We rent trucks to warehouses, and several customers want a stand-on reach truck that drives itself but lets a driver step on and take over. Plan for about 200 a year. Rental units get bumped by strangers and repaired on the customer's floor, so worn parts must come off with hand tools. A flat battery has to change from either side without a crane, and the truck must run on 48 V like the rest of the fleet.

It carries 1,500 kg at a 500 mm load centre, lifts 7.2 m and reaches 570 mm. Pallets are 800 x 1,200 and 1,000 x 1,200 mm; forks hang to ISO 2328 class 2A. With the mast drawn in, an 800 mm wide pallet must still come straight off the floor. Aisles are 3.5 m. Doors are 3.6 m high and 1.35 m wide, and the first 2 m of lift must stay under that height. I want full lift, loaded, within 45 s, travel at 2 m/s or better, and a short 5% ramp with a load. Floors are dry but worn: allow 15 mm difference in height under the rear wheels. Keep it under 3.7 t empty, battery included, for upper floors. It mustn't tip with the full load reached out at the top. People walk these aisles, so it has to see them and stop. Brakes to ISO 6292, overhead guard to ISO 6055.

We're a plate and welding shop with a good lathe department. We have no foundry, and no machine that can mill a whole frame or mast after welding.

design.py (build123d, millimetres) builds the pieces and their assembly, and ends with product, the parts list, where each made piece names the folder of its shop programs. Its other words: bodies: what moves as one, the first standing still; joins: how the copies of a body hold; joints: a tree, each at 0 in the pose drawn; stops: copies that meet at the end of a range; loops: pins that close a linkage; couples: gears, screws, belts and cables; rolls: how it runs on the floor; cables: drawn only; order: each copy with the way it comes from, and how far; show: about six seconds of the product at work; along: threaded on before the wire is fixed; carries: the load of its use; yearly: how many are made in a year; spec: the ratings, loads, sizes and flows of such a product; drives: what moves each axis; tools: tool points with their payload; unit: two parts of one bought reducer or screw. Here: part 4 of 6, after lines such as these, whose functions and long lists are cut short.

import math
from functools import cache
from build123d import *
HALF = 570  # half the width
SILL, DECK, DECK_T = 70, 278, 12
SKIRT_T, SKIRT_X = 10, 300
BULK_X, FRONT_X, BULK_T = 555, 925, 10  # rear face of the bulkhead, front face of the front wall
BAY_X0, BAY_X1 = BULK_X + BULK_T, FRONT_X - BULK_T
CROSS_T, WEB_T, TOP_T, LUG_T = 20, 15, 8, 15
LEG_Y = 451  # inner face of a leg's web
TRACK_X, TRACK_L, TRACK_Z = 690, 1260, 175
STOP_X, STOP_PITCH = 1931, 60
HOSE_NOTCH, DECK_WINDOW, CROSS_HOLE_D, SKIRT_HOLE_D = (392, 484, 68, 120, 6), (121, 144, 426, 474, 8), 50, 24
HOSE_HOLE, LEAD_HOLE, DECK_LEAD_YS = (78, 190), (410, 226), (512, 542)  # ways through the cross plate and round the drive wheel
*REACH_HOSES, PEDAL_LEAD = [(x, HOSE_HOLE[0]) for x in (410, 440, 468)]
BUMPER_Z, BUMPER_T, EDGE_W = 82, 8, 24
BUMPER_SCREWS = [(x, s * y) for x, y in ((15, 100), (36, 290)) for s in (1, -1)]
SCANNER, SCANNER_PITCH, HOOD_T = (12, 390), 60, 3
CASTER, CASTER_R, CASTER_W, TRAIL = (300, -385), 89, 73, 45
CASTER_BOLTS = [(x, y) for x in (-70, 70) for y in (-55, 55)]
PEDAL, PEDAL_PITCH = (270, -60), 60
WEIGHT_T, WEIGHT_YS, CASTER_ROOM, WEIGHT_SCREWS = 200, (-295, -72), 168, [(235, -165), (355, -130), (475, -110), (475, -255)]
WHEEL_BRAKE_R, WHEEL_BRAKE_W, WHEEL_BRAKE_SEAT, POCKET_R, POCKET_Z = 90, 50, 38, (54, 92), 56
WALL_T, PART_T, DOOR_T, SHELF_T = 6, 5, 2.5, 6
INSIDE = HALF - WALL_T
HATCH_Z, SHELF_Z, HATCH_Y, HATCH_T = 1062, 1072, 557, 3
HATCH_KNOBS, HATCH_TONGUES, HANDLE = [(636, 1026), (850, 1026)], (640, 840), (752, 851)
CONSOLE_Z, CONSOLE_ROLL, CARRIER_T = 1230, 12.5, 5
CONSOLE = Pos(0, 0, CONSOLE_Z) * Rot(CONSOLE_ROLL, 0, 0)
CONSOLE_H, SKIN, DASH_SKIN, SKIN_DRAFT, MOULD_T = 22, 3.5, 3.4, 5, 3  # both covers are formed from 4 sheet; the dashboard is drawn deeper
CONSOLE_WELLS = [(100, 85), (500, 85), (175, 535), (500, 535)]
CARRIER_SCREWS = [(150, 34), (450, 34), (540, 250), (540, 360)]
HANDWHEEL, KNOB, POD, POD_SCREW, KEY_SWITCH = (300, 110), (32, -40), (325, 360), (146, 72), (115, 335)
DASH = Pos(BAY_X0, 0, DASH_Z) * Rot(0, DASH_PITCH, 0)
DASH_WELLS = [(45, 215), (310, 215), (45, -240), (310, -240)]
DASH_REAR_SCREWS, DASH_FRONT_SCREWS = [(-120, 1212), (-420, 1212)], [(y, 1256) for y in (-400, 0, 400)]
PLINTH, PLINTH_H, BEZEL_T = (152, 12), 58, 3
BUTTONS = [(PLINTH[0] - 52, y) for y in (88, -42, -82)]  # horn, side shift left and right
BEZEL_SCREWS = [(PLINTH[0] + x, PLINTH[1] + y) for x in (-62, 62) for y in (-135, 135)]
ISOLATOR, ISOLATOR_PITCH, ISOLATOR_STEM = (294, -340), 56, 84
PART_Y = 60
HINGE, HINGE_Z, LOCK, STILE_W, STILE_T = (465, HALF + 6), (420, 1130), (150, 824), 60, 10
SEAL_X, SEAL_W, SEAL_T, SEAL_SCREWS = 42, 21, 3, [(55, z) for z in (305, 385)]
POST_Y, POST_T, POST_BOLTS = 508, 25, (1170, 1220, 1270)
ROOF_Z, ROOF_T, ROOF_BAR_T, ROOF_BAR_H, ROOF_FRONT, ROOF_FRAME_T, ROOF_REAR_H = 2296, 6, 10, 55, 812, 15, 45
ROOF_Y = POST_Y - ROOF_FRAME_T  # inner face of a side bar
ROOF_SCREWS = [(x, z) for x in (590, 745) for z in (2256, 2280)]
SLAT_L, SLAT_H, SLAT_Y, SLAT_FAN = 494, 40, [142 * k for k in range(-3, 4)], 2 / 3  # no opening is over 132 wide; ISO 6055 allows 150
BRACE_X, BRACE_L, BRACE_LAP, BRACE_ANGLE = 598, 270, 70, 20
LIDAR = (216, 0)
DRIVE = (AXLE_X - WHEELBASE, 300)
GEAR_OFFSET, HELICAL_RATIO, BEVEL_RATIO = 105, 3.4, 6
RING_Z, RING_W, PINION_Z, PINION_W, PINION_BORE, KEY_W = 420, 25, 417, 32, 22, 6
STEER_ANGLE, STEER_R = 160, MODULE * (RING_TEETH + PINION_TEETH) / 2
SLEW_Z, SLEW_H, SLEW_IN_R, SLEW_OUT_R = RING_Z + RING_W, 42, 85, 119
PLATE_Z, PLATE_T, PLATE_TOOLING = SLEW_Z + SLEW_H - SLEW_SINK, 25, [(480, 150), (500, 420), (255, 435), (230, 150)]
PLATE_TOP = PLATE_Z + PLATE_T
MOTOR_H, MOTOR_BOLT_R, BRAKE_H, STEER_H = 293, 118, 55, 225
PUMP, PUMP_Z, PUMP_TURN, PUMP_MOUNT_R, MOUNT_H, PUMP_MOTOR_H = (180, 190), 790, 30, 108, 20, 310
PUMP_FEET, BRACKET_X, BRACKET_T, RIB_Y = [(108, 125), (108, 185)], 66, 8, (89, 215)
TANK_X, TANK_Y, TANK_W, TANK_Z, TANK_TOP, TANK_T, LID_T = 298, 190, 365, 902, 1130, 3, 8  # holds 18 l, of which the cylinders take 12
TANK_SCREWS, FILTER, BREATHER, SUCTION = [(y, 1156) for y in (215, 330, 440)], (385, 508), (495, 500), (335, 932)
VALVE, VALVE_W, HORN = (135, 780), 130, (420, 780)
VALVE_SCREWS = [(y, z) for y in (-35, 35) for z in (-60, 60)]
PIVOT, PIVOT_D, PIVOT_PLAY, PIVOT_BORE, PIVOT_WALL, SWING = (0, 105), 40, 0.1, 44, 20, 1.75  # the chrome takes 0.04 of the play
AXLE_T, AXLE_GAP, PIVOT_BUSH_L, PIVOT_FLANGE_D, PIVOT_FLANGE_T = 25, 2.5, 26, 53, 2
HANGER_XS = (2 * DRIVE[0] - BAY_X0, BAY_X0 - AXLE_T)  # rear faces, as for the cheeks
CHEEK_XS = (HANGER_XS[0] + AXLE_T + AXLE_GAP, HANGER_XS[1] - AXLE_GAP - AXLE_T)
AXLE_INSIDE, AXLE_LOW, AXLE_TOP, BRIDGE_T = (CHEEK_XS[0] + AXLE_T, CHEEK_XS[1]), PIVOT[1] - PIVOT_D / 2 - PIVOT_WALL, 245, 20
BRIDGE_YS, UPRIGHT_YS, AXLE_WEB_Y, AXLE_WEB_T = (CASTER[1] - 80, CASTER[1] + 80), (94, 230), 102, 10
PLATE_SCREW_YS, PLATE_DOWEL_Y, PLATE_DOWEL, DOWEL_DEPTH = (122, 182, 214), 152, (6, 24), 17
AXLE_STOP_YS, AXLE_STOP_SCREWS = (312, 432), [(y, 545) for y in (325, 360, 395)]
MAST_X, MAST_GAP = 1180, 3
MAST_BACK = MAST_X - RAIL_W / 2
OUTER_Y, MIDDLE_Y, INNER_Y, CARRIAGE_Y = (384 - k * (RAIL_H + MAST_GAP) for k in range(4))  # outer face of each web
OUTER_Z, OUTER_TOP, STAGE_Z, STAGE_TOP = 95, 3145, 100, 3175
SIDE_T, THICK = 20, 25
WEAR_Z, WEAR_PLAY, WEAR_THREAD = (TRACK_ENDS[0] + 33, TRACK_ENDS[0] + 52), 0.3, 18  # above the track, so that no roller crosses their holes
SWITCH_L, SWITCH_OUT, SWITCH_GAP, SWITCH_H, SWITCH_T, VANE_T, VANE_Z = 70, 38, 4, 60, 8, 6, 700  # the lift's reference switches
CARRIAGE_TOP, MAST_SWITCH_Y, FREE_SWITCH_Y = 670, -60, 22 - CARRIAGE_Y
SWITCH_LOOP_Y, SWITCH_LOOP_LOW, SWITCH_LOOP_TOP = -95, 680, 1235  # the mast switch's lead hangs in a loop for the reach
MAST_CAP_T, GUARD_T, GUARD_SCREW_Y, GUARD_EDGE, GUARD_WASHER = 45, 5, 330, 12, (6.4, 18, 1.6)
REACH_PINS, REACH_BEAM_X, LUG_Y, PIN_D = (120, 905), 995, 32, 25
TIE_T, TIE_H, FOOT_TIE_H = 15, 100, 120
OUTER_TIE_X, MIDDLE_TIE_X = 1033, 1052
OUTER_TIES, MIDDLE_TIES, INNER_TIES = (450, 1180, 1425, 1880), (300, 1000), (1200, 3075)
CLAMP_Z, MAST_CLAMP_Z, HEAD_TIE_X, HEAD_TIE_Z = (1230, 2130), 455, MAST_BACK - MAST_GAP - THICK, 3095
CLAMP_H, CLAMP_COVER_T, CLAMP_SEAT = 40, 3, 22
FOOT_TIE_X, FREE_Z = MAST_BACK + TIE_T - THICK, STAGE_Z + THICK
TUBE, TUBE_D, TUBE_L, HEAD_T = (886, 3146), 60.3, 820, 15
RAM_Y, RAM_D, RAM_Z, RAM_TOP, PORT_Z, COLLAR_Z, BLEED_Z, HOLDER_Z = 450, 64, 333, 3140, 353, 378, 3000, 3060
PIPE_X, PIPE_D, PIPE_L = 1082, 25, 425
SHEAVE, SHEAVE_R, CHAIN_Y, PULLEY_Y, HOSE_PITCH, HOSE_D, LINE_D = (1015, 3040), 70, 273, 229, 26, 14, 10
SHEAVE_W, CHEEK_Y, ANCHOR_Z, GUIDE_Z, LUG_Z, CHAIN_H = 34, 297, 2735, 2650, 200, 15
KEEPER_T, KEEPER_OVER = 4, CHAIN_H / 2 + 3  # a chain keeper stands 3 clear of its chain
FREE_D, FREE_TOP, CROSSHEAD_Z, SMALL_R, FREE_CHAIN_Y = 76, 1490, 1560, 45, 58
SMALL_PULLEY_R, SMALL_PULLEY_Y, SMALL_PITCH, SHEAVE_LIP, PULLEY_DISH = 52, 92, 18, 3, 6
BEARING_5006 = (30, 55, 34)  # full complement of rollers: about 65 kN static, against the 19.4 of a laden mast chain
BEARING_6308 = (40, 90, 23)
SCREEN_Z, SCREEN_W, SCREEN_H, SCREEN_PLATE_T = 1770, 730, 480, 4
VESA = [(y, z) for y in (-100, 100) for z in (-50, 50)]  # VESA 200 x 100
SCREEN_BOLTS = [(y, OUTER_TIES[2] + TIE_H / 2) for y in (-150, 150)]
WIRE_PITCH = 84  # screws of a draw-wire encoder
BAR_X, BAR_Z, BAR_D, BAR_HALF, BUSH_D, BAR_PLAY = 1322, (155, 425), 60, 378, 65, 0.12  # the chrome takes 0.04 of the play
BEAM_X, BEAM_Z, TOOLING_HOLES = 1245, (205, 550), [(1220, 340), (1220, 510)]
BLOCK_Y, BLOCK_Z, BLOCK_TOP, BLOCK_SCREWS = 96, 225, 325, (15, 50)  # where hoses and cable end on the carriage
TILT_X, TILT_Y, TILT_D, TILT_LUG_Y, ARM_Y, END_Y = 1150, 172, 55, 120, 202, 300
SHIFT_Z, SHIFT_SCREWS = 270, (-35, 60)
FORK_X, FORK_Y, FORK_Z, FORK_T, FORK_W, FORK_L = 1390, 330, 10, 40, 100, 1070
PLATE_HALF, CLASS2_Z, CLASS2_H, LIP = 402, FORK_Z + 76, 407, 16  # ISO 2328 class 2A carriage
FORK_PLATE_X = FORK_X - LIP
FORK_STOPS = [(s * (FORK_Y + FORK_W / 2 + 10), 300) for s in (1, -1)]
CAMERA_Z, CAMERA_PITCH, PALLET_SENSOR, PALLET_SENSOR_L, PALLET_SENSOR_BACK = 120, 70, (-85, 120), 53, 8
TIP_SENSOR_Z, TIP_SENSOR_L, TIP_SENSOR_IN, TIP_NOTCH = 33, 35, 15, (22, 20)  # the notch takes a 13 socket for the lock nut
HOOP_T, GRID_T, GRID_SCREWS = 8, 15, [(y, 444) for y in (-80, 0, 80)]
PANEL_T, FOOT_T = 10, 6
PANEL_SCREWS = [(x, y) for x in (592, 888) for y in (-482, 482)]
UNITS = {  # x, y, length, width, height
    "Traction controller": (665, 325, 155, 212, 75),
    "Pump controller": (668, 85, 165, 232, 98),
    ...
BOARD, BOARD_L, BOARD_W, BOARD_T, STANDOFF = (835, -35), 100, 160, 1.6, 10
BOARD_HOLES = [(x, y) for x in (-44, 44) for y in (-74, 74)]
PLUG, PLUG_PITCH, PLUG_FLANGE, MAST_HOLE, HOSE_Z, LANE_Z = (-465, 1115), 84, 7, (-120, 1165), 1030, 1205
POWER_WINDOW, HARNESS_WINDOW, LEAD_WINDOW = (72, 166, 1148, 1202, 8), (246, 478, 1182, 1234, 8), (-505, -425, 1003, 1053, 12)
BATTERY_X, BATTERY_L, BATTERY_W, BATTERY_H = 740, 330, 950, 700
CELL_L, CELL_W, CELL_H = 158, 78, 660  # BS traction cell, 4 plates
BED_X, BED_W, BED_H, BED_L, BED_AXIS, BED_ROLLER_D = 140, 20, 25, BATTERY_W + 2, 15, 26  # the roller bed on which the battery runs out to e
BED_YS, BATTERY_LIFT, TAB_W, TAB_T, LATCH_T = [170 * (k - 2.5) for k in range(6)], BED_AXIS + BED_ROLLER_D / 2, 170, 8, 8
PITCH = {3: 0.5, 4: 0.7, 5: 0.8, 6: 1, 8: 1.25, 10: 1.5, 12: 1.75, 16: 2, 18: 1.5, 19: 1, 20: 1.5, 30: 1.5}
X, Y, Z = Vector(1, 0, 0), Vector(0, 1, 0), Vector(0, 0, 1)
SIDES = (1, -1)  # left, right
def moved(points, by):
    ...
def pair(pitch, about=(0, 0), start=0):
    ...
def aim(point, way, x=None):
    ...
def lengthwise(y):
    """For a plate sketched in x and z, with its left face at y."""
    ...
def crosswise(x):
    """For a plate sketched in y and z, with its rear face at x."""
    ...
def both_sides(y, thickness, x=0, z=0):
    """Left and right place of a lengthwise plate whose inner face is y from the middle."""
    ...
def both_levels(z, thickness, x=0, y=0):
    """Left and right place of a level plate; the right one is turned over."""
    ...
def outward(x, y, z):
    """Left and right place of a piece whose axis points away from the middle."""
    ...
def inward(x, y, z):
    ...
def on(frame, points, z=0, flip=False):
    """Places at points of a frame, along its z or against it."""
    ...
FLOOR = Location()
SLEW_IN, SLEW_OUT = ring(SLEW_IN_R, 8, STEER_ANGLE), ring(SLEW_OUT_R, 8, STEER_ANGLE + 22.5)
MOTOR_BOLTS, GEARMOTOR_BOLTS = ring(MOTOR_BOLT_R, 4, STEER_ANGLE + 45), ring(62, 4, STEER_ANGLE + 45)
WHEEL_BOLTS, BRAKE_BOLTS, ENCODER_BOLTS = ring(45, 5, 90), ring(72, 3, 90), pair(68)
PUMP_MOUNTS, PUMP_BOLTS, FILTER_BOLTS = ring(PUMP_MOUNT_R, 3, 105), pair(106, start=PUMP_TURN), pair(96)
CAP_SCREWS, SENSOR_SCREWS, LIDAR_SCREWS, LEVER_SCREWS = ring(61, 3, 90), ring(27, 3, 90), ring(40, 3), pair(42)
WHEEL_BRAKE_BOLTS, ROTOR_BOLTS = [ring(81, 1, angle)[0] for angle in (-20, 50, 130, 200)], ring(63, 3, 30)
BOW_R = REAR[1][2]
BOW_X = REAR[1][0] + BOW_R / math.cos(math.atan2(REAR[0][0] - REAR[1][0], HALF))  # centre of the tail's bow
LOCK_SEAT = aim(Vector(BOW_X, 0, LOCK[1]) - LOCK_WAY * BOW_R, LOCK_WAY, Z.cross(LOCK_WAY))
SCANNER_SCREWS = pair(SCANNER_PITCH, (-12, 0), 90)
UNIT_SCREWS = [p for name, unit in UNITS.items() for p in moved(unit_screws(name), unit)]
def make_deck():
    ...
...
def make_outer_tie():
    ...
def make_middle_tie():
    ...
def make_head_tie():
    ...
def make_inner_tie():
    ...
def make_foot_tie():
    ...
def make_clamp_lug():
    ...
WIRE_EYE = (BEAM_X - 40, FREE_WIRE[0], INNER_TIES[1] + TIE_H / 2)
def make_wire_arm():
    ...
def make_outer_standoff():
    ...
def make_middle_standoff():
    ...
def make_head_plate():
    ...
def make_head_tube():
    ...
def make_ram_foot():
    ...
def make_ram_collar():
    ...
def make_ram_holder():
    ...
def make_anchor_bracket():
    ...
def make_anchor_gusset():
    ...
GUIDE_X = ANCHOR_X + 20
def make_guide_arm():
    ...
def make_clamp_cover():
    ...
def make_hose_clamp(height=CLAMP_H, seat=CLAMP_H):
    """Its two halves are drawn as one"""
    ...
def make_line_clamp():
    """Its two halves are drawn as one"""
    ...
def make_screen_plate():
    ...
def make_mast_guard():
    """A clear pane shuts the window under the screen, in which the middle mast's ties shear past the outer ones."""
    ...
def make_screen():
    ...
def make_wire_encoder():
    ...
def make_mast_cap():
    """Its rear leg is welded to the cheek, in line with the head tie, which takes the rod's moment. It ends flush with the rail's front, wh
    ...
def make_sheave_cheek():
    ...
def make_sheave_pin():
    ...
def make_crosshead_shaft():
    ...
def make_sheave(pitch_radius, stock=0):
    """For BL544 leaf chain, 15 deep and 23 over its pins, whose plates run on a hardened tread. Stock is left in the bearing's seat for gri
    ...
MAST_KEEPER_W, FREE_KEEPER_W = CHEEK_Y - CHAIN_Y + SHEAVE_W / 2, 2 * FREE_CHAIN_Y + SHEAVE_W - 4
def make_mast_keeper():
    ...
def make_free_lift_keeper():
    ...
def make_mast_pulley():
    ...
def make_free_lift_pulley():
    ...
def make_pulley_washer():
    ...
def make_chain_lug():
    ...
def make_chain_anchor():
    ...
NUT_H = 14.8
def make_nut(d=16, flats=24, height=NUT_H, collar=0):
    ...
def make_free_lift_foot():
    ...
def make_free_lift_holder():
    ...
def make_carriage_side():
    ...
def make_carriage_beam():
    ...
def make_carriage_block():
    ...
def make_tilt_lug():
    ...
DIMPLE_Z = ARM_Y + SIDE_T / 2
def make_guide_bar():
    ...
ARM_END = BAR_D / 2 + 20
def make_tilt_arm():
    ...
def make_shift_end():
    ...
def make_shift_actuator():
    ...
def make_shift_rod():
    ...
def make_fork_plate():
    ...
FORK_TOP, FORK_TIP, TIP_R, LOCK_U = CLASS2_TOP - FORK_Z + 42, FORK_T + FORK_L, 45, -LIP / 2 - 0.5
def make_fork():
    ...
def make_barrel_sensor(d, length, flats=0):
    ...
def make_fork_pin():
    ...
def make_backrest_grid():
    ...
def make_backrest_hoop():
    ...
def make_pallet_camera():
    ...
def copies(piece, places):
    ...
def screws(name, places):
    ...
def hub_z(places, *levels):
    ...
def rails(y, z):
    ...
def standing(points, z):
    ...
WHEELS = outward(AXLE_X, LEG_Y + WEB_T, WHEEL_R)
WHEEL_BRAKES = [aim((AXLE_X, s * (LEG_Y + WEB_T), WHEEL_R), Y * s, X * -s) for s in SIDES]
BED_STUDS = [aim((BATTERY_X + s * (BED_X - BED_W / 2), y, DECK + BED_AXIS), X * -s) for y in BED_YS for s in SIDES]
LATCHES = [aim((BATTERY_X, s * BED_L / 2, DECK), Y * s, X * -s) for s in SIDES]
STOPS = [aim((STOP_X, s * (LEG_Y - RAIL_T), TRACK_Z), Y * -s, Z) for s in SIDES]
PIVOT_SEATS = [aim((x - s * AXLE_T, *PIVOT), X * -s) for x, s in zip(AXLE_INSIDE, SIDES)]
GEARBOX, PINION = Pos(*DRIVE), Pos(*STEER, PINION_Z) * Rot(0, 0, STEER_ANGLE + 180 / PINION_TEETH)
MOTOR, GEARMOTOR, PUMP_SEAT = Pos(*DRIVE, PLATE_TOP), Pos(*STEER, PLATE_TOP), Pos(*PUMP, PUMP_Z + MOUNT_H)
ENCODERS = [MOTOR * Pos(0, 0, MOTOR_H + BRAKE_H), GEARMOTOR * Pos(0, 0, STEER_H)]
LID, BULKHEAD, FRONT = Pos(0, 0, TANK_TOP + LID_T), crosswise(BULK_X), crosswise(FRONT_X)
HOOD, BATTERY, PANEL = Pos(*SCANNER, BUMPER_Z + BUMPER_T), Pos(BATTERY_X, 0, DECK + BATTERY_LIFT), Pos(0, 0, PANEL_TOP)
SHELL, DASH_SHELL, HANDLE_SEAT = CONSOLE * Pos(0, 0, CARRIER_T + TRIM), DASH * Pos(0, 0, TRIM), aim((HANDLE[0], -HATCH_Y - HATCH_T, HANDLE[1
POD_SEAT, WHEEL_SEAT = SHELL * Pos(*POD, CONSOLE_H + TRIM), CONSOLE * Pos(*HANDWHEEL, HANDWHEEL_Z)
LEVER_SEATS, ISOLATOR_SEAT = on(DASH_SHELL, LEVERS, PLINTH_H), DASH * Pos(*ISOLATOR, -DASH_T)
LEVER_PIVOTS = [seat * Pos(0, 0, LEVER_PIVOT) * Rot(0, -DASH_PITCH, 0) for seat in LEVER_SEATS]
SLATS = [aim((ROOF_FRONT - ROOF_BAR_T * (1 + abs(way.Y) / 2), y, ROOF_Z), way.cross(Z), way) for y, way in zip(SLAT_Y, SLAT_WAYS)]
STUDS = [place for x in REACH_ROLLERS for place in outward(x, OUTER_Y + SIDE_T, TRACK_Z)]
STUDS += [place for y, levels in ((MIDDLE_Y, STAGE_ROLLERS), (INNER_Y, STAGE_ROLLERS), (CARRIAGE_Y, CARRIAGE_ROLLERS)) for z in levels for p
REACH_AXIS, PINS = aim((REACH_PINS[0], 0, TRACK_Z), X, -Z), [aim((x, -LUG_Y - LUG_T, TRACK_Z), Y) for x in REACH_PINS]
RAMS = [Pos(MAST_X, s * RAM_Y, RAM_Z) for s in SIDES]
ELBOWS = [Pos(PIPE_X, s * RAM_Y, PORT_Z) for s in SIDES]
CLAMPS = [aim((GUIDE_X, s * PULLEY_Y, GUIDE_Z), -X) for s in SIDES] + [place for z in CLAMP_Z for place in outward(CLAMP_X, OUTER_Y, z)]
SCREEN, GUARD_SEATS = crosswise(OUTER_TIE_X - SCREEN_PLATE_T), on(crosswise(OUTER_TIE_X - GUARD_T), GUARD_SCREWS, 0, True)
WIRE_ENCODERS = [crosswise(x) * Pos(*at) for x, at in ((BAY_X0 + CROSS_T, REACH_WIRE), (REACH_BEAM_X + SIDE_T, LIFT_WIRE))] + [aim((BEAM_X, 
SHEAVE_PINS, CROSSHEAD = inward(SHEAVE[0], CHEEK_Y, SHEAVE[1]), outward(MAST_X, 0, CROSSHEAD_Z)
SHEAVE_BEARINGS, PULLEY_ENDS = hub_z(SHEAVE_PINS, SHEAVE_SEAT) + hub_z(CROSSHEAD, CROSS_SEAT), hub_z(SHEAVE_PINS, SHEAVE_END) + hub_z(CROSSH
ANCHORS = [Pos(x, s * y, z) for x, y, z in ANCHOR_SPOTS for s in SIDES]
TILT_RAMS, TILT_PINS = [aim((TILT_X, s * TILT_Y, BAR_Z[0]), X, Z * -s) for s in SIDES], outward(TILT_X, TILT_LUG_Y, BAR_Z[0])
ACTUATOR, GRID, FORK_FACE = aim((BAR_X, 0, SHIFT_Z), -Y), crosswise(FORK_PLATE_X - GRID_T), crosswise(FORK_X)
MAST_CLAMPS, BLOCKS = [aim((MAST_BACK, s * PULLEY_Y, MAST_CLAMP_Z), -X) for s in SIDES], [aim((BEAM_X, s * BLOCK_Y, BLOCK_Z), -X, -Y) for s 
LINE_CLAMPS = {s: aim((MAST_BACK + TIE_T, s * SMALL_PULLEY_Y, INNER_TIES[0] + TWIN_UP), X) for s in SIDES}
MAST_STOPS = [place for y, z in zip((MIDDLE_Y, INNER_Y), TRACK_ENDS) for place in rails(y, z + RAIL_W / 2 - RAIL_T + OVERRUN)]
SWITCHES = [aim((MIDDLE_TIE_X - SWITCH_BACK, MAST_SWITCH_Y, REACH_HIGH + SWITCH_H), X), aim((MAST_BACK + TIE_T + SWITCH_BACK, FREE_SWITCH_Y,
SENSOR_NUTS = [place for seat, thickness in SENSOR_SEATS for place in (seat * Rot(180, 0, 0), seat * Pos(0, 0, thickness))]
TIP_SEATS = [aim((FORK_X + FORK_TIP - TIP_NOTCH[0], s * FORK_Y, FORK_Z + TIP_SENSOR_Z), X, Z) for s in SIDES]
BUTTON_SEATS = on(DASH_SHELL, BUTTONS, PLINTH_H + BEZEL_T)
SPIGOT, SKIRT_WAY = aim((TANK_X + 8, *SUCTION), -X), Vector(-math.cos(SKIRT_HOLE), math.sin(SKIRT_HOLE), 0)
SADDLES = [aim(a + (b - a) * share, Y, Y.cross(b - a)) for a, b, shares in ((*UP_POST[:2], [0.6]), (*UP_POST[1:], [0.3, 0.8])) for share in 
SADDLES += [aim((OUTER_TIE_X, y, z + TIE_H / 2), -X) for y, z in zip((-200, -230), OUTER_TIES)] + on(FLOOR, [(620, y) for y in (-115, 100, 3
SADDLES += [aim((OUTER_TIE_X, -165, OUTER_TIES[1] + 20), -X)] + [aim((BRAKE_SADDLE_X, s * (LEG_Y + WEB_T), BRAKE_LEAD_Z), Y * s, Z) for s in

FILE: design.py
SADDLES += [aim((x, y, DECK - DECK_T), -Z, Y) for x in (250, 460) for y in DECK_LEAD_YS] + [aim((PEDAL_LEAD[0], PART_Y + PART_T, z), Y) for z in (420, 660)]
SADDLES += [aim((OUTER_TIE_X, MAST_SWITCH_Y, OUTER_TIES[0] + TIE_H / 2), -X), aim((OUTER_TIE_X, SWITCH_LOOP_Y, OUTER_TIES[1] + 20), -X)]
LINKS = [Pos(s * (CELL_L / 2 + 0.5 + 50 * (-1) ** k), CELL_W * (k - 5)) * Rot(0, 0, 90) for s in SIDES for k in range(11)]

if __name__ == "__main__":
    assembly = Compound(children=[
        Pos(0, 0, DECK - DECK_T) * make_deck(),  # Deck-1
        Pos(0, 0, SILL) * make_skirt(),  # Skirt-1
        crosswise(BAY_X0) * make_cross_plate(),  # Cross plate-1
        *copies(make_keel(), both_sides(LUG_Y, LUG_T)),  # Keel
        *copies(make_axle_hanger(), [crosswise(x) for x in HANGER_XS]),  # Axle hanger
        *copies(make_leg_web(), both_sides(LEG_Y, WEB_T)),  # Leg web
        *copies(make_leg_side(), both_sides(HALF - SKIRT_T, SKIRT_T)),  # Leg side
        *copies(make_leg_top(), both_sides(LEG_Y, HALF - LEG_Y)),  # Leg top
        *copies(make_leg_floor(), both_levels(SILL, TOP_T)),  # Leg floor
        *copies(make_leg_channel(), [aim((TRACK_X, s * LEG_Y, TRACK_Z), X, Z * s) for s in SIDES]),  # Leg channel
        *copies(make_reach_stop(), STOPS),  # Reach stop
        *screws("Stop screw", [place for stop in STOPS for place in on(stop, pair(STOP_PITCH), SIDE_T)]),  # Stop screw
        Pos(0, 0, SILL) * make_bumper_ledge(),  # Bumper ledge-1
        Pos(0, 0, BUMPER_Z) * make_bumper_plate(),  # Bumper plate-1
        *screws("Bumper screw", on(FLOOR, BUMPER_SCREWS, SILL, True)),  # Bumper screw
        Pos(0, 0, SILL) * make_safety_edge(),  # Safety edge-1
        HOOD * make_scanner_hood(),  # Scanner hood-1
        HOOD * Pos(0, 0, HOOD_T) * make_scanner(),  # Scanner-1
        HOOD * Pos(0, 0, HOOD_T) * make_scanner_window(),  # Scanner window-1
        *screws("Scanner screw", on(HOOD, SCANNER_SCREWS, -BUMPER_T, True)),  # Scanner screw
        *copies(make_stub_axle(), WHEELS),  # Stub axle
        *copies(make_wheel_brake(), WHEEL_BRAKES),  # Wheel brake
        *copies(make_wheel_brake_rotor(), WHEELS),  # Wheel brake rotor
        *screws("Wheel brake screw", [place for seat in WHEEL_BRAKES for place in on(seat, WHEEL_BRAKE_BOLTS, WHEEL_BRAKE_SEAT)]),  # Wheel brake screw
        *screws("Brake rotor screw", [place for wheel in WHEELS for place in on(wheel, ROTOR_BOLTS, HUB_FACE - CAP_T)]),  # Brake rotor screw
        *copies(make_wheel_hub(), WHEELS),  # Wheel hub
        *copies(make_load_tyre(), WHEELS),  # Load tyre
        *copies(make_bearing_ring(BEARING_6308, False), hub_z(WHEELS, *HUB_BEARINGS)),  # Wheel bearing inner
        *copies(make_bearing_ring(BEARING_6308, True), hub_z(WHEELS, *HUB_BEARINGS)),  # Wheel bearing outer
        *copies(make_bearing_spacer(), hub_z(WHEELS, HUB_BEARINGS[0] + BEARING_6308[2])),  # Bearing spacer
        *copies(make_washer(*AXLE_WASHER), hub_z(WHEELS, AXLE_NUT_Z)),  # Axle washer
        *copies(make_axle_nut(), hub_z(WHEELS, AXLE_NUT_Z + AXLE_WASHER[2])),  # Axle nut
        *copies(make_hub_cap(), hub_z(WHEELS, HUB_FACE - CAP_T)),  # Hub cap
        *screws("Hub cap screw", [place for wheel in WHEELS for place in on(wheel, CAP_SCREWS, HUB_FACE)]),  # Hub cap screw
        Pos(*CASTER) * make_caster_plate(),  # Caster plate-1
        Pos(*CASTER) * make_caster_swivel(),  # Caster swivel-1
        aim((CASTER[0] - TRAIL, CASTER[1], CASTER_R), Y) * make_caster_wheels(),  # Caster wheels-1
        *screws("Caster screw", standing(moved(CASTER_BOLTS, CASTER), AXLE_TOP)),  # Caster screw
        Pos(0, 0, DECK - DECK_T - WEIGHT_T) * make_counterweight(),  # Counterweight-1
        *screws("Weight screw", standing(WEIGHT_SCREWS, DECK)),  # Weight screw
        BULKHEAD * make_bulkhead(),  # Bulkhead-1
        crosswise(BAY_X1) * make_front_wall(),  # Front wall-1
        *copies(make_hose_grommet(), [FRONT, crosswise(BAY_X0)]),  # Hose grommet
        crosswise(BAY_X0) * make_grommet(POWER_WINDOW),  # Power grommet-1
        crosswise(BAY_X0) * make_grommet(HARNESS_WINDOW),  # Harness grommet-1
        FRONT * make_grommet(LEAD_WINDOW),  # Lead grommet-1
        Pos(0, 0, DECK) * make_grommet(DECK_WINDOW),  # Deck grommet-1
        Pos(0, 0, DECK) * make_notch_grommet(),  # Notch grommet-1
        *copies(make_round_grommet(CROSS_HOLE_D), on(crosswise(BAY_X0 + CROSS_T), [HOSE_HOLE, LEAD_HOLE])),  # Cross plate grommet
        aim(Vector(BOW_X, 0, SILL + 50) + SKIRT_WAY * BOW_R, SKIRT_WAY) * make_round_grommet(SKIRT_HOLE_D),  # Skirt grommet-1
        *copies(make_cable_saddle(), SADDLES),  # Cable saddle
        FRONT * make_cable_grommet(),  # Cable grommet-1
        lengthwise(HALF) * make_left_wall(),  # Left wall-1
        FLOOR * make_right_wall(),  # Right wall-1
        FLOOR * make_shelf(),  # Shelf-1
        FLOOR * make_partition(),  # Partition-1
        CONSOLE * Pos(0, 0, -8) * make_console_ledge(),  # Console ledge-1
        crosswise(55.5) * Pos(PART_Y + PART_T, LOCK[1]) * make_door_keeper(),  # Door keeper-1
        FLOOR * make_rear_door(),  # Rear door-1
        lengthwise(HALF - DOOR_T) * make_door_stile(),  # Door stile-1
        FLOOR * make_door_seal(),  # Door seal-1
        *screws("Seal screw", [aim((x, PART_Y - SEAL_T, z), -Y) for x, z in SEAL_SCREWS]),  # Seal screw
        *copies(make_hinge_half(False), [Pos(*HINGE, z) for z in HINGE_Z]),  # Hinge pin half
        *copies(make_hinge_half(True), [Pos(*HINGE, z) for z in HINGE_Z]),  # Hinge socket half
        LOCK_SEAT * make_lock_barrel(),  # Lock barrel-1
        LOCK_SEAT * make_lock_cam(),  # Lock cam-1
        *copies(make_panel_nut(), [LOCK_SEAT * Pos(0, 0, DOOR_T + 0.05), *on(SHELL, [KEY_SWITCH], CONSOLE_H - SKIN, True), *on(DASH_SHELL, BUTTONS, PLINTH_H, True)]),  # Panel nut
        lengthwise(HATCH_Y + HATCH_T) * make_battery_door(False),  # Left battery door-1
        lengthwise(-HATCH_Y) * make_battery_door(True),  # Right battery door-1
        *copies(make_door_knob(), [place for x, z in HATCH_KNOBS for place in outward(x, HATCH_Y + HATCH_T, z)]),  # Door knob
        HANDLE_SEAT * make_handle_leaf(),  # Handle leaf-1
        HANDLE_SEAT * Pos(0, 0, 6.5) * make_handle_bail(),  # Handle bail-1
        *screws("Handle screw", on(HANDLE_SEAT, pair(80), -HATCH_T, True)),  # Handle screw
        Pos(0, 0, DECK) * make_floor_mat(),  # Floor mat-1
        crosswise(BULK_X - 4) * make_kick_strip(),  # Kick strip-1
        Pos(*PEDAL, DECK) * make_pedal(),  # Pedal-1
        *screws("Pedal screw", on(FLOOR, pair(PEDAL_PITCH, PEDAL), DECK - DECK_T, True)),  # Pedal screw
        FLOOR * make_knee_pad(),  # Knee pad-1
        aim((300, -INSIDE - PAD_BACK, 1280), Y) * make_back_pad(),  # Back pad-1
        DASH * Pos(95, -426) * make_arm_rest(),  # Arm rest-1
        CONSOLE * make_console_carrier(),  # Console carrier-1
        *screws("Carrier screw", on(CONSOLE, CARRIER_SCREWS, CARRIER_T)),  # Carrier screw
        SHELL * make_console(),  # Console-1
        *screws("Console screw", on(SHELL, CONSOLE_WELLS, SKIN)),  # Console screw
        POD_SEAT * make_display_pod(),  # Display pod-1
        POD_SEAT * Location(POD_FACE.offset(-POD_RECESS)) * make_display(),  # Display-1
        *copies(make_pod_screw(), on(SHELL, POD_SCREWS, CONSOLE_H - SKIN, True)),  # Tapping screw
        SHELL * Pos(*KEY_SWITCH, CONSOLE_H) * make_key_switch(),  # Key switch-1
        CONSOLE * Pos(*HANDWHEEL) * make_steering_sensor(),  # Steering sensor-1
        CONSOLE * Pos(*HANDWHEEL) * make_steering_sensor_shaft(),  # Steering sensor shaft-1
        *screws("Sensor screw", on(CONSOLE, moved(SENSOR_SCREWS, HANDWHEEL), CARRIER_T)),  # Sensor screw
        WHEEL_SEAT * make_handwheel(),  # Handwheel-1
        *screws("Handwheel screw", [WHEEL_SEAT * Pos(0, 0, HANDWHEEL_SCREW_Z)]),  # Handwheel screw
        WHEEL_SEAT * Pos(*KNOB, 31) * make_spinner_knob(),  # Spinner knob-1
        on(WHEEL_SEAT, [KNOB], HANDWHEEL_RIB_Z, True)[0] * make_nut(8, 13, 6.8, 2.4),  # Knob nut-1
        FLOOR * make_dash_plate(),  # Dash plate-1
        *screws("Dash plate screw", on(BULKHEAD, DASH_REAR_SCREWS, 0, True)),  # Dash plate screw
        *screws("Dash carrying screw", on(FRONT, DASH_FRONT_SCREWS)),  # Dash carrying screw
        DASH_SHELL * make_dashboard(),  # Dashboard-1
        *screws("Dash screw", on(DASH_SHELL, DASH_WELLS, DASH_SKIN)),  # Dash screw
        DASH_SHELL * Pos(0, 0, PLINTH_H) * make_lever_bezel(),  # Lever bezel-1
        *screws("Bezel screw", on(DASH_SHELL, BEZEL_SCREWS, PLINTH_H + BEZEL_T)),  # Bezel screw
        *copies(make_nut(4, 7, 3.2, 1.8), on(DASH_SHELL, BEZEL_SCREWS, PLINTH_H - DASH_SKIN, True)),  # Bezel nut
        *copies(make_lever_base(), LEVER_SEATS),  # Lever base
        LEVER_PIVOTS[0] * make_lever(False),  # Travel lever-1
        *copies(make_lever(True), LEVER_PIVOTS[1:]),  # Work lever
        *screws("Lever screw", [place for seat in LEVER_SEATS for place in on(seat, LEVER_SCREWS, BEZEL_T)]),  # Lever screw
        BUTTON_SEATS[0] * make_push_button(),  # Horn button-1
        *copies(make_push_button(), BUTTON_SEATS[1:]),  # Shift button
        ISOLATOR_SEAT * make_isolator(),  # Isolator-1
        ISOLATOR_SEAT * Pos(0, 0, ISOLATOR_STEM) * make_stop_button(),  # Stop button-1
        *screws("Isolator screw", on(DASH, pair(ISOLATOR_PITCH, ISOLATOR, 90))),  # Isolator screw
        *copies(make_guard_post(), both_sides(POST_Y, POST_T)),  # Guard post
        *screws("Post bolt", on(FRONT, [(s * (POST_Y + POST_T / 2), z) for z in POST_BOLTS for s in SIDES])),  # Post bolt
        Pos(0, 0, ROOF_Z) * make_roof_plate(),  # Roof plate-1
        *copies(make_roof_side(), both_sides(ROOF_Y, ROOF_FRAME_T)),  # Roof side
        crosswise(ROOF_FRONT - ROOF_BAR_T) * make_roof_front(),  # Roof front-1
        Pos(0, 0, ROOF_Z - ROOF_REAR_H) * make_roof_rear(),  # Roof rear-1
        *copies(make_roof_slat(), SLATS),  # Roof slat
        *copies(make_roof_brace(), both_levels(ROOF_Z - SLAT_H, SLAT_H, BRACE_X, ROOF_Y)),  # Roof brace
        *screws("Roof screw", [place for x, z in ROOF_SCREWS for place in outward(x, POST_Y + POST_T, z)]),  # Roof screw
        Pos(*LIDAR, ROOF_Z + ROOF_T) * make_lidar(),  # Lidar-1
        Pos(*LIDAR, ROOF_Z + ROOF_T) * make_lidar_head(),  # Lidar head-1
        *screws("Lidar screw", on(FLOOR, moved(LIDAR_SCREWS, LIDAR), ROOF_Z, True)),  # Lidar screw
        *copies(make_axle_cheek(), [crosswise(x) for x in CHEEK_XS]),  # Axle cheek
        lengthwise(AXLE_WEB_Y + AXLE_WEB_T) * make_axle_web(),  # Axle web-1
        Pos(0, 0, CASTER_TOP) * make_caster_bridge(),  # Caster bridge-1
        *copies(make_pivot_bush(), PIVOT_SEATS),  # Pivot bush
        aim((DRIVE[0], *PIVOT), X, -Y) * make_pivot_shaft(),  # Pivot shaft-1
        *screws("Pivot screw", on(FLOOR, pair(2 * PIVOT_DIMPLE_Z, (DRIVE[0], PIVOT[0])), AXLE_LOW, True)),  # Pivot screw

        crosswise(BULK_X - AXLE_T) * make_axle_stop(),  # Axle stop-1
        *screws("Axle stop screw", on(BULKHEAD, AXLE_STOP_SCREWS, BULK_T)),  # Axle stop screw
        Pos(0, 0, PLATE_Z) * make_drive_plate(),  # Drive plate-1
        *copies(make_dowel(*PLATE_DOWEL), standing(PLATE_DOWELS, PLATE_Z - PLATE_DOWEL[1] / 2)),  # Drive plate dowel
        *screws("Drive plate screw", standing(PLATE_SCREWS, PLATE_TOP)),  # Drive plate screw
        GEARBOX * Pos(0, 0, SLEW_Z) * make_slewing_outer_ring(),  # Slewing outer ring-1
        GEARBOX * Pos(0, 0, SLEW_Z) * make_slewing_inner_ring(),  # Slewing inner ring-1
        *screws("Slewing screw", on(MOTOR, SLEW_OUT)),  # Slewing screw
        GEARBOX * Pos(0, 0, RING_Z) * Rot(0, 0, STEER_ANGLE) * make_ring_gear(),  # Ring gear-1
        *screws("Ring gear screw", on(GEARBOX, SLEW_IN, SLEW_Z + SLEW_SEAT)),  # Ring gear screw
        GEARMOTOR * make_steering_gearmotor(),  # Steering gearmotor-1
        *screws("Gearmotor screw", on(GEARMOTOR, GEARMOTOR_BOLTS, 10)),  # Gearmotor screw
        PINION * make_steering_output(),  # Steering output-1
        PINION * make_steering_pinion(),  # Steering pinion-1
        PINION * make_pinion_key(),  # Pinion key-1
        PINION * Pos(0, 0, -3) * make_pinion_washer(),  # Pinion washer-1
        *screws("Pinion screw", on(PINION, [(0, 0)], -3, True)),  # Pinion screw
        GEARBOX * make_gearbox_housing(),  # Gearbox housing-1
        GEARBOX * make_gearbox_input(),  # Gearbox input-1
        GEARBOX * Pos(0, GEAR_OFFSET) * make_gearbox_bevel_shaft(),  # Gearbox bevel shaft-1
        GEARBOX * AXLE * make_gearbox_output(),  # Gearbox output-1
        *copies(make_taper_bearing(30, 52), hub_z([GEARBOX * Pos(0, GEAR_OFFSET)], 290, 330)),  # Bevel shaft bearing
        *copies(make_taper_bearing(45, 80), hub_z([GEARBOX * AXLE], 26, 52)),  # Output bearing
        GEARBOX * AXLE * make_drive_wheel(),  # Drive wheel-1
        *screws("Wheel bolt", on(GEARBOX * AXLE, WHEEL_BOLTS, -10, True)),  # Wheel bolt
        MOTOR * make_traction_stator(),  # Traction stator-1
        MOTOR * make_traction_rotor(),  # Traction rotor-1
        *screws("Motor screw", on(MOTOR, MOTOR_BOLTS, 14)),  # Motor screw
        MOTOR * Pos(0, 0, MOTOR_H) * make_traction_brake(),  # Traction brake-1
        *screws("Brake screw", on(MOTOR, BRAKE_BOLTS, MOTOR_H + BRAKE_H)),  # Brake screw
        ENCODERS[0] * make_shaft_encoder(),  # Traction encoder-1
        ENCODERS[1] * make_shaft_encoder(),  # Steering encoder-1
        *screws("Encoder screw", [place for seat in ENCODERS for place in on(seat, ENCODER_BOLTS, 4)]),  # Encoder screw
        FLOOR * make_pump_bracket(),  # Pump bracket-1
        *copies(make_pump_rib(), [lengthwise(y + BRACKET_T) for y in RIB_Y]),  # Pump rib
        *screws("Bracket screw", on(FLOOR, PUMP_FEET, DECK - DECK_T, True)),  # Bracket screw
        *copies(make_rubber_mount(), on(PUMP_SEAT, PUMP_MOUNTS, -MOUNT_H)),  # Rubber mount
        PUMP_SEAT * make_pump_motor(),  # Pump motor-1
        *screws("Mount screw", on(PUMP_SEAT, PUMP_MOUNTS, 12)),  # Mount screw
        PUMP_SEAT * make_gear_pump(),  # Gear pump-1
        *screws("Pump screw", on(PUMP_SEAT, PUMP_BOLTS, -14, True)),  # Pump screw
        FLOOR * make_tank_shell(),  # Tank shell-1
        FLOOR * make_tank_wall(),  # Tank wall-1
        Pos(0, 0, TANK_TOP) * make_tank_lid(),  # Tank lid-1
        SPIGOT * make_tank_spigot(),  # Tank spigot-1
        SPIGOT * Pos(0, 0, 50) * make_hose_union(28, 19),  # Suction union-1
        *screws("Tank screw", on(BULKHEAD, TANK_SCREWS, -TANK_T, True)),  # Tank screw
        LID * Pos(*FILTER) * make_return_filter(),  # Return filter-1
        *screws("Filter screw", on(LID, moved(FILTER_BOLTS, FILTER), 7)),  # Filter screw
        LID * Pos(*BREATHER) * make_breather_cap(),  # Breather cap-1
        BULKHEAD * Pos(*VALVE) * make_valve_block(),  # Valve block-1
        *screws("Valve screw", on(BULKHEAD, moved(VALVE_SCREWS, VALVE), BULK_T)),  # Valve screw
        BULKHEAD * Pos(*HORN) * make_horn(),  # Horn-1
        Pos(0, 0, SHELF_Z) * make_controller_panel(),  # Controller panel-1
        *screws("Panel screw", on(PANEL, PANEL_SCREWS)),  # Panel screw
        PANEL * Pos(*UNITS["Traction controller"][:2]) * make_unit("Traction controller"),  # Traction controller-1
        PANEL * Pos(*UNITS["Pump controller"][:2]) * make_unit("Pump controller"),  # Pump controller-1
        PANEL * Pos(*UNITS["Steering controller"][:2]) * make_unit("Steering controller"),  # Steering controller-1
        PANEL * Pos(*UNITS["Converter"][:2]) * make_unit("Converter"),  # Converter-1
        PANEL * Pos(*UNITS["Contactor"][:2]) * make_unit("Contactor"),  # Contactor-1
        PANEL * Pos(*UNITS["Main fuse"][:2]) * make_unit("Main fuse"),  # Main fuse-1
        PANEL * Pos(*UNITS["Branch fuses"][:2]) * make_unit("Branch fuses"),  # Branch fuses-1
        PANEL * Pos(*UNITS["Computer"][:2]) * make_unit("Computer"),  # Computer-1
        PANEL * Pos(*UNITS["Safety controller"][:2]) * make_unit("Safety controller"),  # Safety controller-1
        PANEL * Pos(*UNITS["Network switch"][:2]) * make_unit("Network switch"),  # Network switch-1
        PANEL * Pos(*UNITS["Mast terminal"][:2]) * make_unit("Mast terminal"),  # Mast terminal-1
        PANEL * Pos(*UNITS["Fan"][:2]) * make_unit("Fan"),  # Fan-1
        *screws("Unit screw", on(PANEL, UNIT_SCREWS, FOOT_T)),  # Unit screw
        *copies(make_standoff(), on(PANEL, moved(BOARD_HOLES, BOARD))),  # Standoff
        PANEL * Pos(*BOARD, STANDOFF) * make_interface_board(),  # Interface board-1
        *screws("Board screw", on(PANEL, moved(BOARD_HOLES, BOARD), STANDOFF + BOARD_T)),  # Board screw
        FRONT * Pos(*PLUG) * make_battery_plug(),  # Battery plug-1
        *screws("Plug screw", on(FRONT, pair(PLUG_PITCH, PLUG), PLUG_FLANGE)),  # Plug screw
        BATTERY * make_battery_tray(),  # Battery tray-1
        *copies(make_battery_cell(), on(BATTERY, CELLS, 8)),  # Battery cell
        *copies(make_cell_link(CELL_W), [BATTERY * Pos(0, 0, CELL_H + 20) * link for link in LINKS]),  # Cell link
        BATTERY * Pos(0, 5.5 * CELL_W, CELL_H + 20) * make_cell_link(CELL_L - 99),  # Row link-1
        *copies(make_bed_rail(), [aim((BATTERY_X + s * BED_X, 0, DECK + BED_H / 2), -Y) for s in SIDES]),  # Bed rail
        *copies(make_bed_stud(), BED_STUDS),  # Bed roller stud
        *copies(make_bed_roller(), BED_STUDS),  # Bed roller
        *copies(make_battery_latch(), LATCHES),  # Battery latch
        *screws("Battery bolt", [place for latch in LATCHES for place in on(latch, pair(2 * BED_X, (0, BED_H / 2)), LATCH_T)]),  # Battery bolt
        REACH_AXIS * make_reach_barrel(),  # Reach barrel-1
        REACH_AXIS * make_reach_rod(),  # Reach rod-1
        *copies(make_pin(REACH_GRIP), PINS),  # Reach pin
        *copies(make_pin(TILT_GRIP), TILT_PINS),  # Tilt pin
        *copies(make_circlip(PIN_D), hub_z(PINS, REACH_GRIP) + hub_z(TILT_PINS, TILT_GRIP)),  # Pin clip
        *copies(make_roller_stud(), STUDS),  # Roller stud
        *copies(make_roller_shim(), hub_z(STUDS, SHIM_Z[0]) + hub_z(STUDS, SHIM_Z[1])),  # Roller shim
        *copies(make_mast_roller(), STUDS),  # Mast roller
        *copies(make_circlip(45), hub_z(STUDS, CLIP_Z)),  # Roller clip
        *copies(make_wear_screw(), [place for y in (OUTER_Y, MIDDLE_Y) for z in WEAR_Z for place in inward(MAST_X + WEAR_X, y, z)]),  # Wear screw
        *copies(make_reach_side(), both_sides(OUTER_Y, SIDE_T)),  # Reach side
        Pos(0, 0, REACH_LOW) * make_reach_floor(),  # Reach floor-1
        crosswise(REACH_BEAM_X) * make_reach_beam(),  # Reach beam-1
        *copies(make_reach_lug(), both_sides(LUG_Y, LUG_T)),  # Reach lug
        *copies(make_outer_rail(), rails(OUTER_Y, OUTER_Z)),  # Outer rail
        *copies(make_outer_tie(), [Pos(0, 0, z) * crosswise(OUTER_TIE_X) for z in OUTER_TIES]),  # Outer tie
        *copies(make_outer_standoff(), [place for z in (*OUTER_TIES, CLAMP_Z[1] - TIE_H / 2) for place in both_sides(OUTER_Y - SIDE_T, SIDE_T, z=z)]),  # Outer standoff
        *copies(make_head_plate(), both_sides(OUTER_Y, HEAD_T)),  # Head plate
        aim((TUBE[0], 0, TUBE[1]), Y) * make_head_tube(),  # Head tube-1
        *copies(make_anchor_bracket(), both_levels(ANCHOR_Z, THICK)),  # Anchor bracket
        *copies(make_anchor_gusset(), both_sides(OUTER_Y, HEAD_T, z=ANCHOR_Z + THICK)),  # Anchor gusset
        *copies(make_guide_arm(), [crosswise(GUIDE_X), aim((GUIDE_X + 10, 0, 0), -X, -Y)]),  # Guide arm
        *copies(make_hose_clamp(), CLAMPS[:2]),  # Hose guide
        *copies(make_hose_clamp(), CLAMPS[2:]),  # Hose clamp
        *copies(make_clamp_cover(), hub_z(CLAMPS, CLAMP_H)),  # Clamp cover
        *screws("Clamp screw", hub_z(CLAMPS, CLAMP_H + CLAMP_COVER_T)),  # Clamp screw
        *copies(make_ram_foot(), both_levels(RAM_Z - THICK, THICK, MAST_X, RAM_Y)),  # Ram foot
        *copies(make_ram_collar(), both_levels(COLLAR_Z, THICK, MAST_X, RAM_Y)),  # Ram collar
        *copies(make_ram_holder(), both_levels(HOLDER_Z, TIE_T, MAST_X, RAM_Y)),  # Ram holder
        *copies(make_lift_barrel(), RAMS),  # Lift barrel
        *screws("Bleed screw", [ram * place for ram in RAMS for place in outward(0, RAM_D / 2 - 0.5, BLEED_Z - RAM_Z)]),  # Bleed screw
        *copies(make_lift_rod(), RAMS),  # Lift rod
        *screws("Ram screw", [*(ram * Pos(0, 0, -THICK) * Rot(180, 0, 0) for ram in RAMS), Pos(MAST_X, 0, STAGE_Z) * Rot(180, 0, 0)]),  # Ram screw
        *screws("Rod screw", hub_z(RAMS, CAP_TOP - RAM_Z)),  # Rod screw
        *copies(make_port_elbow(), ELBOWS),  # Port elbow
        *copies(make_feed_pipe(), hub_z(ELBOWS, 22)),  # Feed pipe
        *copies(make_hose_union(PIPE_D, 10), hub_z(ELBOWS, 22 + PIPE_L)),  # Pipe union
        SCREEN * make_screen_plate(),  # Screen plate-1
        SCREEN * Pos(0, SCREEN_Z) * make_screen(),  # Screen-1
        *screws("Screen screw", on(SCREEN, moved(VESA, (0, SCREEN_Z)), SCREEN_PLATE_T)),  # Screen screw
        *screws("Screen bolt", on(SCREEN, SCREEN_BOLTS, 0, True)),  # Screen bolt
        crosswise(OUTER_TIE_X - GUARD_T) * make_mast_guard(),  # Mast guard-1
        *copies(make_washer(*GUARD_WASHER), GUARD_SEATS),  # Mast guard washer
        *screws("Mast guard screw", hub_z(GUARD_SEATS, GUARD_WASHER[2])),  # Mast guard screw
        *copies(make_wire_encoder(), WIRE_ENCODERS),  # Wire encoder
        *screws("Wire encoder screw", [place for seat in WIRE_ENCODERS for place in on(seat, pair(WIRE_PITCH), 5)]),  # Wire encoder screw
        *copies(make_stage_rail(), rails(MIDDLE_Y, STAGE_Z) + rails(INNER_Y, STAGE_Z)),  # Stage rail
        *copies(make_mast_stop(), MAST_STOPS),  # Mast stop
        crosswise(MAST_BACK + TIE_T - VANE_T) * make_switch_vane(),  # Switch vane-1
        *copies(make_switch_bracket(), SWITCHES),  # Switch bracket
        *copies(make_barrel_sensor(18, SWITCH_L), hub_z(SWITCHES, SWITCH_T + SWITCH_OUT - SWITCH_L)),  # Lift switch
        *copies(make_middle_tie(), [Pos(0, 0, z) * crosswise(MIDDLE_TIE_X) for z in MIDDLE_TIES]),  # Middle tie
        *copies(make_middle_standoff(), [place for z in MIDDLE_TIES for place in both_sides(MIDDLE_Y - SIDE_T, SIDE_T, z=z)]),  # Middle standoff
        *copies(make_mast_cap(), both_levels(CAP_Z, MAST_CAP_T, MAST_X, RAM_Y)),  # Mast cap
        *copies(make_sheave_cheek(), both_sides(CHEEK_Y, SIDE_T)),  # Sheave cheek
        Pos(0, 0, HEAD_TIE_Z) * crosswise(HEAD_TIE_X) * make_head_tie(),  # Head tie-1
        *copies(make_mast_keeper(), both_sides(CHEEK_Y - MAST_KEEPER_W, MAST_KEEPER_W, *SHEAVE)),  # Mast keeper
        *copies(make_sheave_pin(), SHEAVE_PINS),  # Sheave pin
        *copies(make_sheave(SHEAVE_R), hub_z(SHEAVE_PINS, CHEEK_Y - CHAIN_Y)),  # Mast sheave
        *copies(make_sheave(SMALL_R), hub_z(CROSSHEAD, FREE_CHAIN_Y)),  # Free lift sheave
        *copies(make_bearing_ring(BEARING_5006, False), SHEAVE_BEARINGS),  # Sheave bearing inner
        *copies(make_bearing_ring(BEARING_5006, True), SHEAVE_BEARINGS),  # Sheave bearing outer
        *copies(make_mast_pulley(), hub_z(SHEAVE_PINS, CHEEK_Y - PULLEY_Y)),  # Mast pulley
        *copies(make_free_lift_pulley(), hub_z(CROSSHEAD, SMALL_PULLEY_Y)),  # Free lift pulley
        *copies(make_pulley_washer(), PULLEY_ENDS),  # Pulley washer
        *screws("Pulley screw", hub_z(PULLEY_ENDS, 3)),  # Pulley screw
        *copies(make_inner_tie(), [Pos(0, 0, z) * crosswise(MAST_BACK) for z in INNER_TIES]),  # Inner tie
        Pos(0, 0, FREE_Z) * crosswise(FOOT_TIE_X) * make_foot_tie(),  # Foot tie-1
        *copies(make_clamp_lug(), [aim((MAST_BACK, s * PULLEY_Y, MAST_CLAMP_Z), X, Y * s) for s in SIDES]),  # Clamp lug
        *copies(make_hose_clamp(31, CLAMP_SEAT), MAST_CLAMPS),  # Mast clamp
        *screws("Mast clamp screw", hub_z([*MAST_CLAMPS, *LINE_CLAMPS.values()], CLAMP_SEAT)),  # Mast clamp screw
        *copies(make_line_clamp(), LINE_CLAMPS.values()),  # Line clamp
        Pos(*WIRE_EYE) * make_wire_arm(),  # Wire arm-1
        Pos(0, 0, STAGE_Z) * make_free_lift_foot(),  # Free lift foot-1
        Pos(0, 0, INNER_TIES[0] + TIE_H) * make_free_lift_holder(),  # Free lift holder-1
        Pos(MAST_X, 0, FREE_Z) * make_free_lift_barrel(),  # Free lift barrel-1
        Pos(MAST_X, 0, FREE_Z) * make_free_lift_rod(),  # Free lift rod-1
        CROSSHEAD[0] * make_crosshead_shaft(),  # Crosshead shaft-1
        Pos(MAST_X, 0, CROSSHEAD_Z) * lengthwise(FREE_KEEPER_W / 2) * make_free_lift_keeper(),  # Free lift keeper-1
        *screws("Keeper screw", on(Pos(MAST_X, 0, FREE_Z), KEEPER_SCREWS, KEEPER_SEAT + KEEPER_T)),  # Keeper screw
        *copies(make_chain_lug(), ANCHORS[2:4] + ANCHORS[6:]),  # Chain lug
        *copies(make_chain_anchor(), ANCHORS),  # Chain anchor
        *copies(make_nut(), hub_z(ANCHORS, THICK, -NUT_H)),  # Anchor nut
        *copies(make_carriage_side(), both_sides(CARRIAGE_Y - SIDE_T, SIDE_T)),  # Carriage side
        *copies(make_carriage_beam(), [Pos(0, 0, z) * crosswise(BEAM_X) for z in BEAM_Z]),  # Carriage beam
        BLOCKS[0] * make_carriage_block(),  # Tilt manifold-1
        BLOCKS[1] * make_carriage_block(),  # Junction box-1
        *screws("Block screw", [place for seat in BLOCKS for place in on(seat, [(0, z) for z in BLOCK_SCREWS], 40)]),  # Block screw
        *copies(make_tilt_lug(), both_sides(TILT_LUG_Y, SIDE_T)),  # Tilt lug
        *copies(make_lined_bush(BAR_D, BUSH_D, SIDE_T), inward(BAR_X, CARRIAGE_Y, BAR_Z[1]) + [place for z in BAR_Z for place in inward(BAR_X, END_Y + SIDE_T, z)]),  # Bar bush
        *copies(make_tilt_barrel(), TILT_RAMS),  # Tilt barrel
        *copies(make_tilt_rod(), TILT_RAMS),  # Tilt rod
        *copies(make_tilt_arm(), both_sides(ARM_Y, SIDE_T)),  # Tilt arm
        *copies(make_guide_bar(), [aim((BAR_X, 0, z), Y, X * s) for z, s in zip(BAR_Z, SIDES)]),  # Guide bar
        *screws("Bar screw", [aim((BAR_X, s * DIMPLE_Z, z + way * ARM_END), Z * way) for z, way in zip(BAR_Z, (-1, 1)) for s in SIDES]),  # Bar screw
        ACTUATOR * make_shift_actuator(),  # Shift actuator-1
        ACTUATOR * make_shift_rod(),  # Shift rod-1
        *screws("Actuator screw", on(ACTUATOR, [(0, z) for z in SHIFT_SCREWS], -ARM_Y - SIDE_T, True)),  # Actuator screw
        *screws("Shift screw", hub_z([ACTUATOR], END_Y + SIDE_T)),  # Shift screw
        *copies(make_shift_end(), both_sides(END_Y, SIDE_T)),  # Shift end
        crosswise(FORK_PLATE_X) * make_fork_plate(),  # Fork plate-1
        *copies(make_fork(), both_sides(FORK_Y - FORK_W / 2, FORK_W, FORK_X, FORK_Z)),  # Fork
        *copies(make_fork_pin(), [Pos(FORK_X + LOCK_U, s * FORK_Y, FORK_Z + FORK_TOP) for s in SIDES]),  # Fork pin
        GRID * make_backrest_grid(),  # Backrest grid-1
        GRID * make_backrest_hoop(),  # Backrest hoop-1
        *screws("Backrest screw", on(GRID, GRID_SCREWS, GRID_T + LIP)),  # Backrest screw
        *screws("Fork stop screw", on(FORK_FACE, FORK_STOPS)),  # Fork stop screw
        *copies(make_barrel_sensor(8, TIP_SENSOR_L, flats=7), hub_z(TIP_SEATS, -TIP_SENSOR_IN)),  # Tip sensor
        *copies(make_nut(8, 13, 4), TIP_SEATS),  # Tip nut
        FORK_FACE * Pos(*PALLET_SENSOR, -LIP - PALLET_SENSOR_BACK) * make_barrel_sensor(18, PALLET_SENSOR_L),  # Pallet sensor-1
        *copies(make_nut(18, 24, 4), SENSOR_NUTS),  # Sensor nut
        FORK_FACE * Pos(0, CAMERA_Z) * make_pallet_camera(),  # Pallet camera-1

        *screws("Camera screw", on(FORK_FACE, pair(CAMERA_PITCH, (0, CAMERA_Z)), -LIP, True)),  # Camera screw
    ])


# ---------------------------------------------------------------- the product
S355, S235, C45, ALU = "structural steel S355", "mild steel S235", "steel C45", "aluminium 6061-T6"
BLACK, WHITE, PALE, ZINC = "#202022 paint", "#ededed paint", "#c9cacc paint", "zinc steel"
DARK, RED = "#2b2b2d plastic", "#d3262b plastic"
MADE = {
    (S355, BLACK): "Deck, Skirt, Cross plate, Keel, Leg web, Leg side, Leg floor, Leg channel, Reach stop, Bumper ledge, Bumper plate, Stub axle, Axle hanger, Axle cheek, "
    "Axle web, Caster bridge, Axle stop, Guard post, Roof plate, Roof side, Roof front, Roof rear, Roof slat, Roof brace, Drive plate, Roller stud, Reach side, "
    "Reach floor, Reach beam, Reach lug, Outer rail, Outer tie, Outer standoff, Head plate, Head tube, Anchor bracket, Ram foot, Ram holder, Stage rail, Mast stop, "
    "Middle tie, Head tie, Middle standoff, Mast cap, Sheave cheek, Sheave pin, Inner tie, Foot tie, Clamp lug, Wire arm, Free lift foot, Free lift holder, Chain lug, "
    "Carriage side, Carriage beam, Tilt lug, Tilt arm, Shift end, Fork plate, Backrest grid",
    (S235, BLACK): "Leg top, Hub cap, Shelf, Console carrier, Dash plate, Pump bracket, Pump rib, Tank shell, Tank wall, Tank lid, Tank spigot, Backrest hoop, "
    "Counterweight, Bed rail, Battery latch, Mast keeper, Free lift keeper, Switch bracket, Switch vane",
    (S235, WHITE): "Bulkhead, Front wall, Left wall, Right wall, Partition, Console ledge, Door keeper, Rear door, Door stile, Left battery door, Right battery door, Scanner hood",
    (S355, WHITE): "Wheel hub",
    (S355, PALE): "Anchor gusset, Guide arm, Ram collar, Screen plate",
    (S235, "#78b648 paint"): "Feed pipe",
    (C45, ZINC): "Bearing spacer, Reach pin, Tilt pin, Crosshead shaft",
    (C45, "blackened steel"): "Mast sheave, Free lift sheave",
    (C45, "chrome"): "Pivot shaft",
    ("alloy steel 42CrMo4", "blackened steel"): "Ring gear, Steering pinion",
    ("alloy steel 42CrMo4", "chrome"): "Guide bar",
    ("PC", "clear"): "Mast guard",
    (ALU, "aluminium"): "Controller panel, Lever bezel",
    ("acetal (POM)", "#55565a plastic"): "Mast pulley, Free lift pulley",
    ("ABS", DARK): "Console, Dashboard, Display pod",
    ("PA6-GF30", DARK): "Handwheel",
    ("rubber NBR", "black rubber"): "Floor mat, Kick strip, Hose grommet, Cable grommet, Power grommet, Harness grommet, Lead grommet, Deck grommet, Notch grommet, "
    "Cross plate grommet, Skirt grommet, Door seal",
    ("foam", "#303032 plastic"): "Back pad, Knee pad",
    ("foam", "#ededed plastic"): "Arm rest",
    ("FR4", "green"): "Interface board",
}


def female(threads, pitch=None):
    return [{"male": False, "d": d, "pitch": pitch or PITCH[d], "from": list(a), "to": list(b)} for d, a, b in threads]


def male(d, a, b, pitch=None):
    return [{"male": True, "d": d, "pitch": pitch or PITCH[d], "from": list(a), "to": list(b)}]


def bought(name, finish, grams, threads=(), material="steel", **more):
    return {"bought": name, "finish": finish, "material": material, "grams": grams, **({"threads": list(threads)} if threads else {}), **more}


GEAR_UNIT, MOTOR_UNIT = "helical-bevel wheel gearbox 20.4:1, oil-filled, 1100 Nm", "AC traction motor 48 V 6 kW, 20 Nm rated, 55 Nm peak, with temperature sensor"
STEER_UNIT, SLEW_UNIT = "steering motor 48 V 0.6 kW with planetary gearbox 64:1, 110 Nm", "sealed four-point slewing bearing 140 x 260 x 42"
CASTER_UNIT, BATTERY_UNIT = "twin swivel caster 178 x 73, polyurethane, 1500 kg", "traction battery 48 V 420 Ah, 24 lead-acid cells with central watering, in a steel tray"
REACH_UNIT, TILT_UNIT = "hydraulic cylinder 50/32 x 570, double-acting, cushioned, 16 MPa", "hydraulic cylinder 45/25 x 40, double-acting, with load-holding valve and CAN stroke sensor, 16 MPa"
LIFT_UNIT, FREE_UNIT = "hydraulic lift cylinder 45 x 2450 with hose-burst valve, 16 MPa", "hydraulic lift cylinder 63 x 1150 with hose-burst valve, 16 MPa"
SHIFT_UNIT, LEVER_UNIT = "electric screw actuator 48 V 450 W, 8 kN, 100 stroke, self-locking, with position sensor", "proportional lever 24 V, spring-centred, two channels, CANopen Safety"
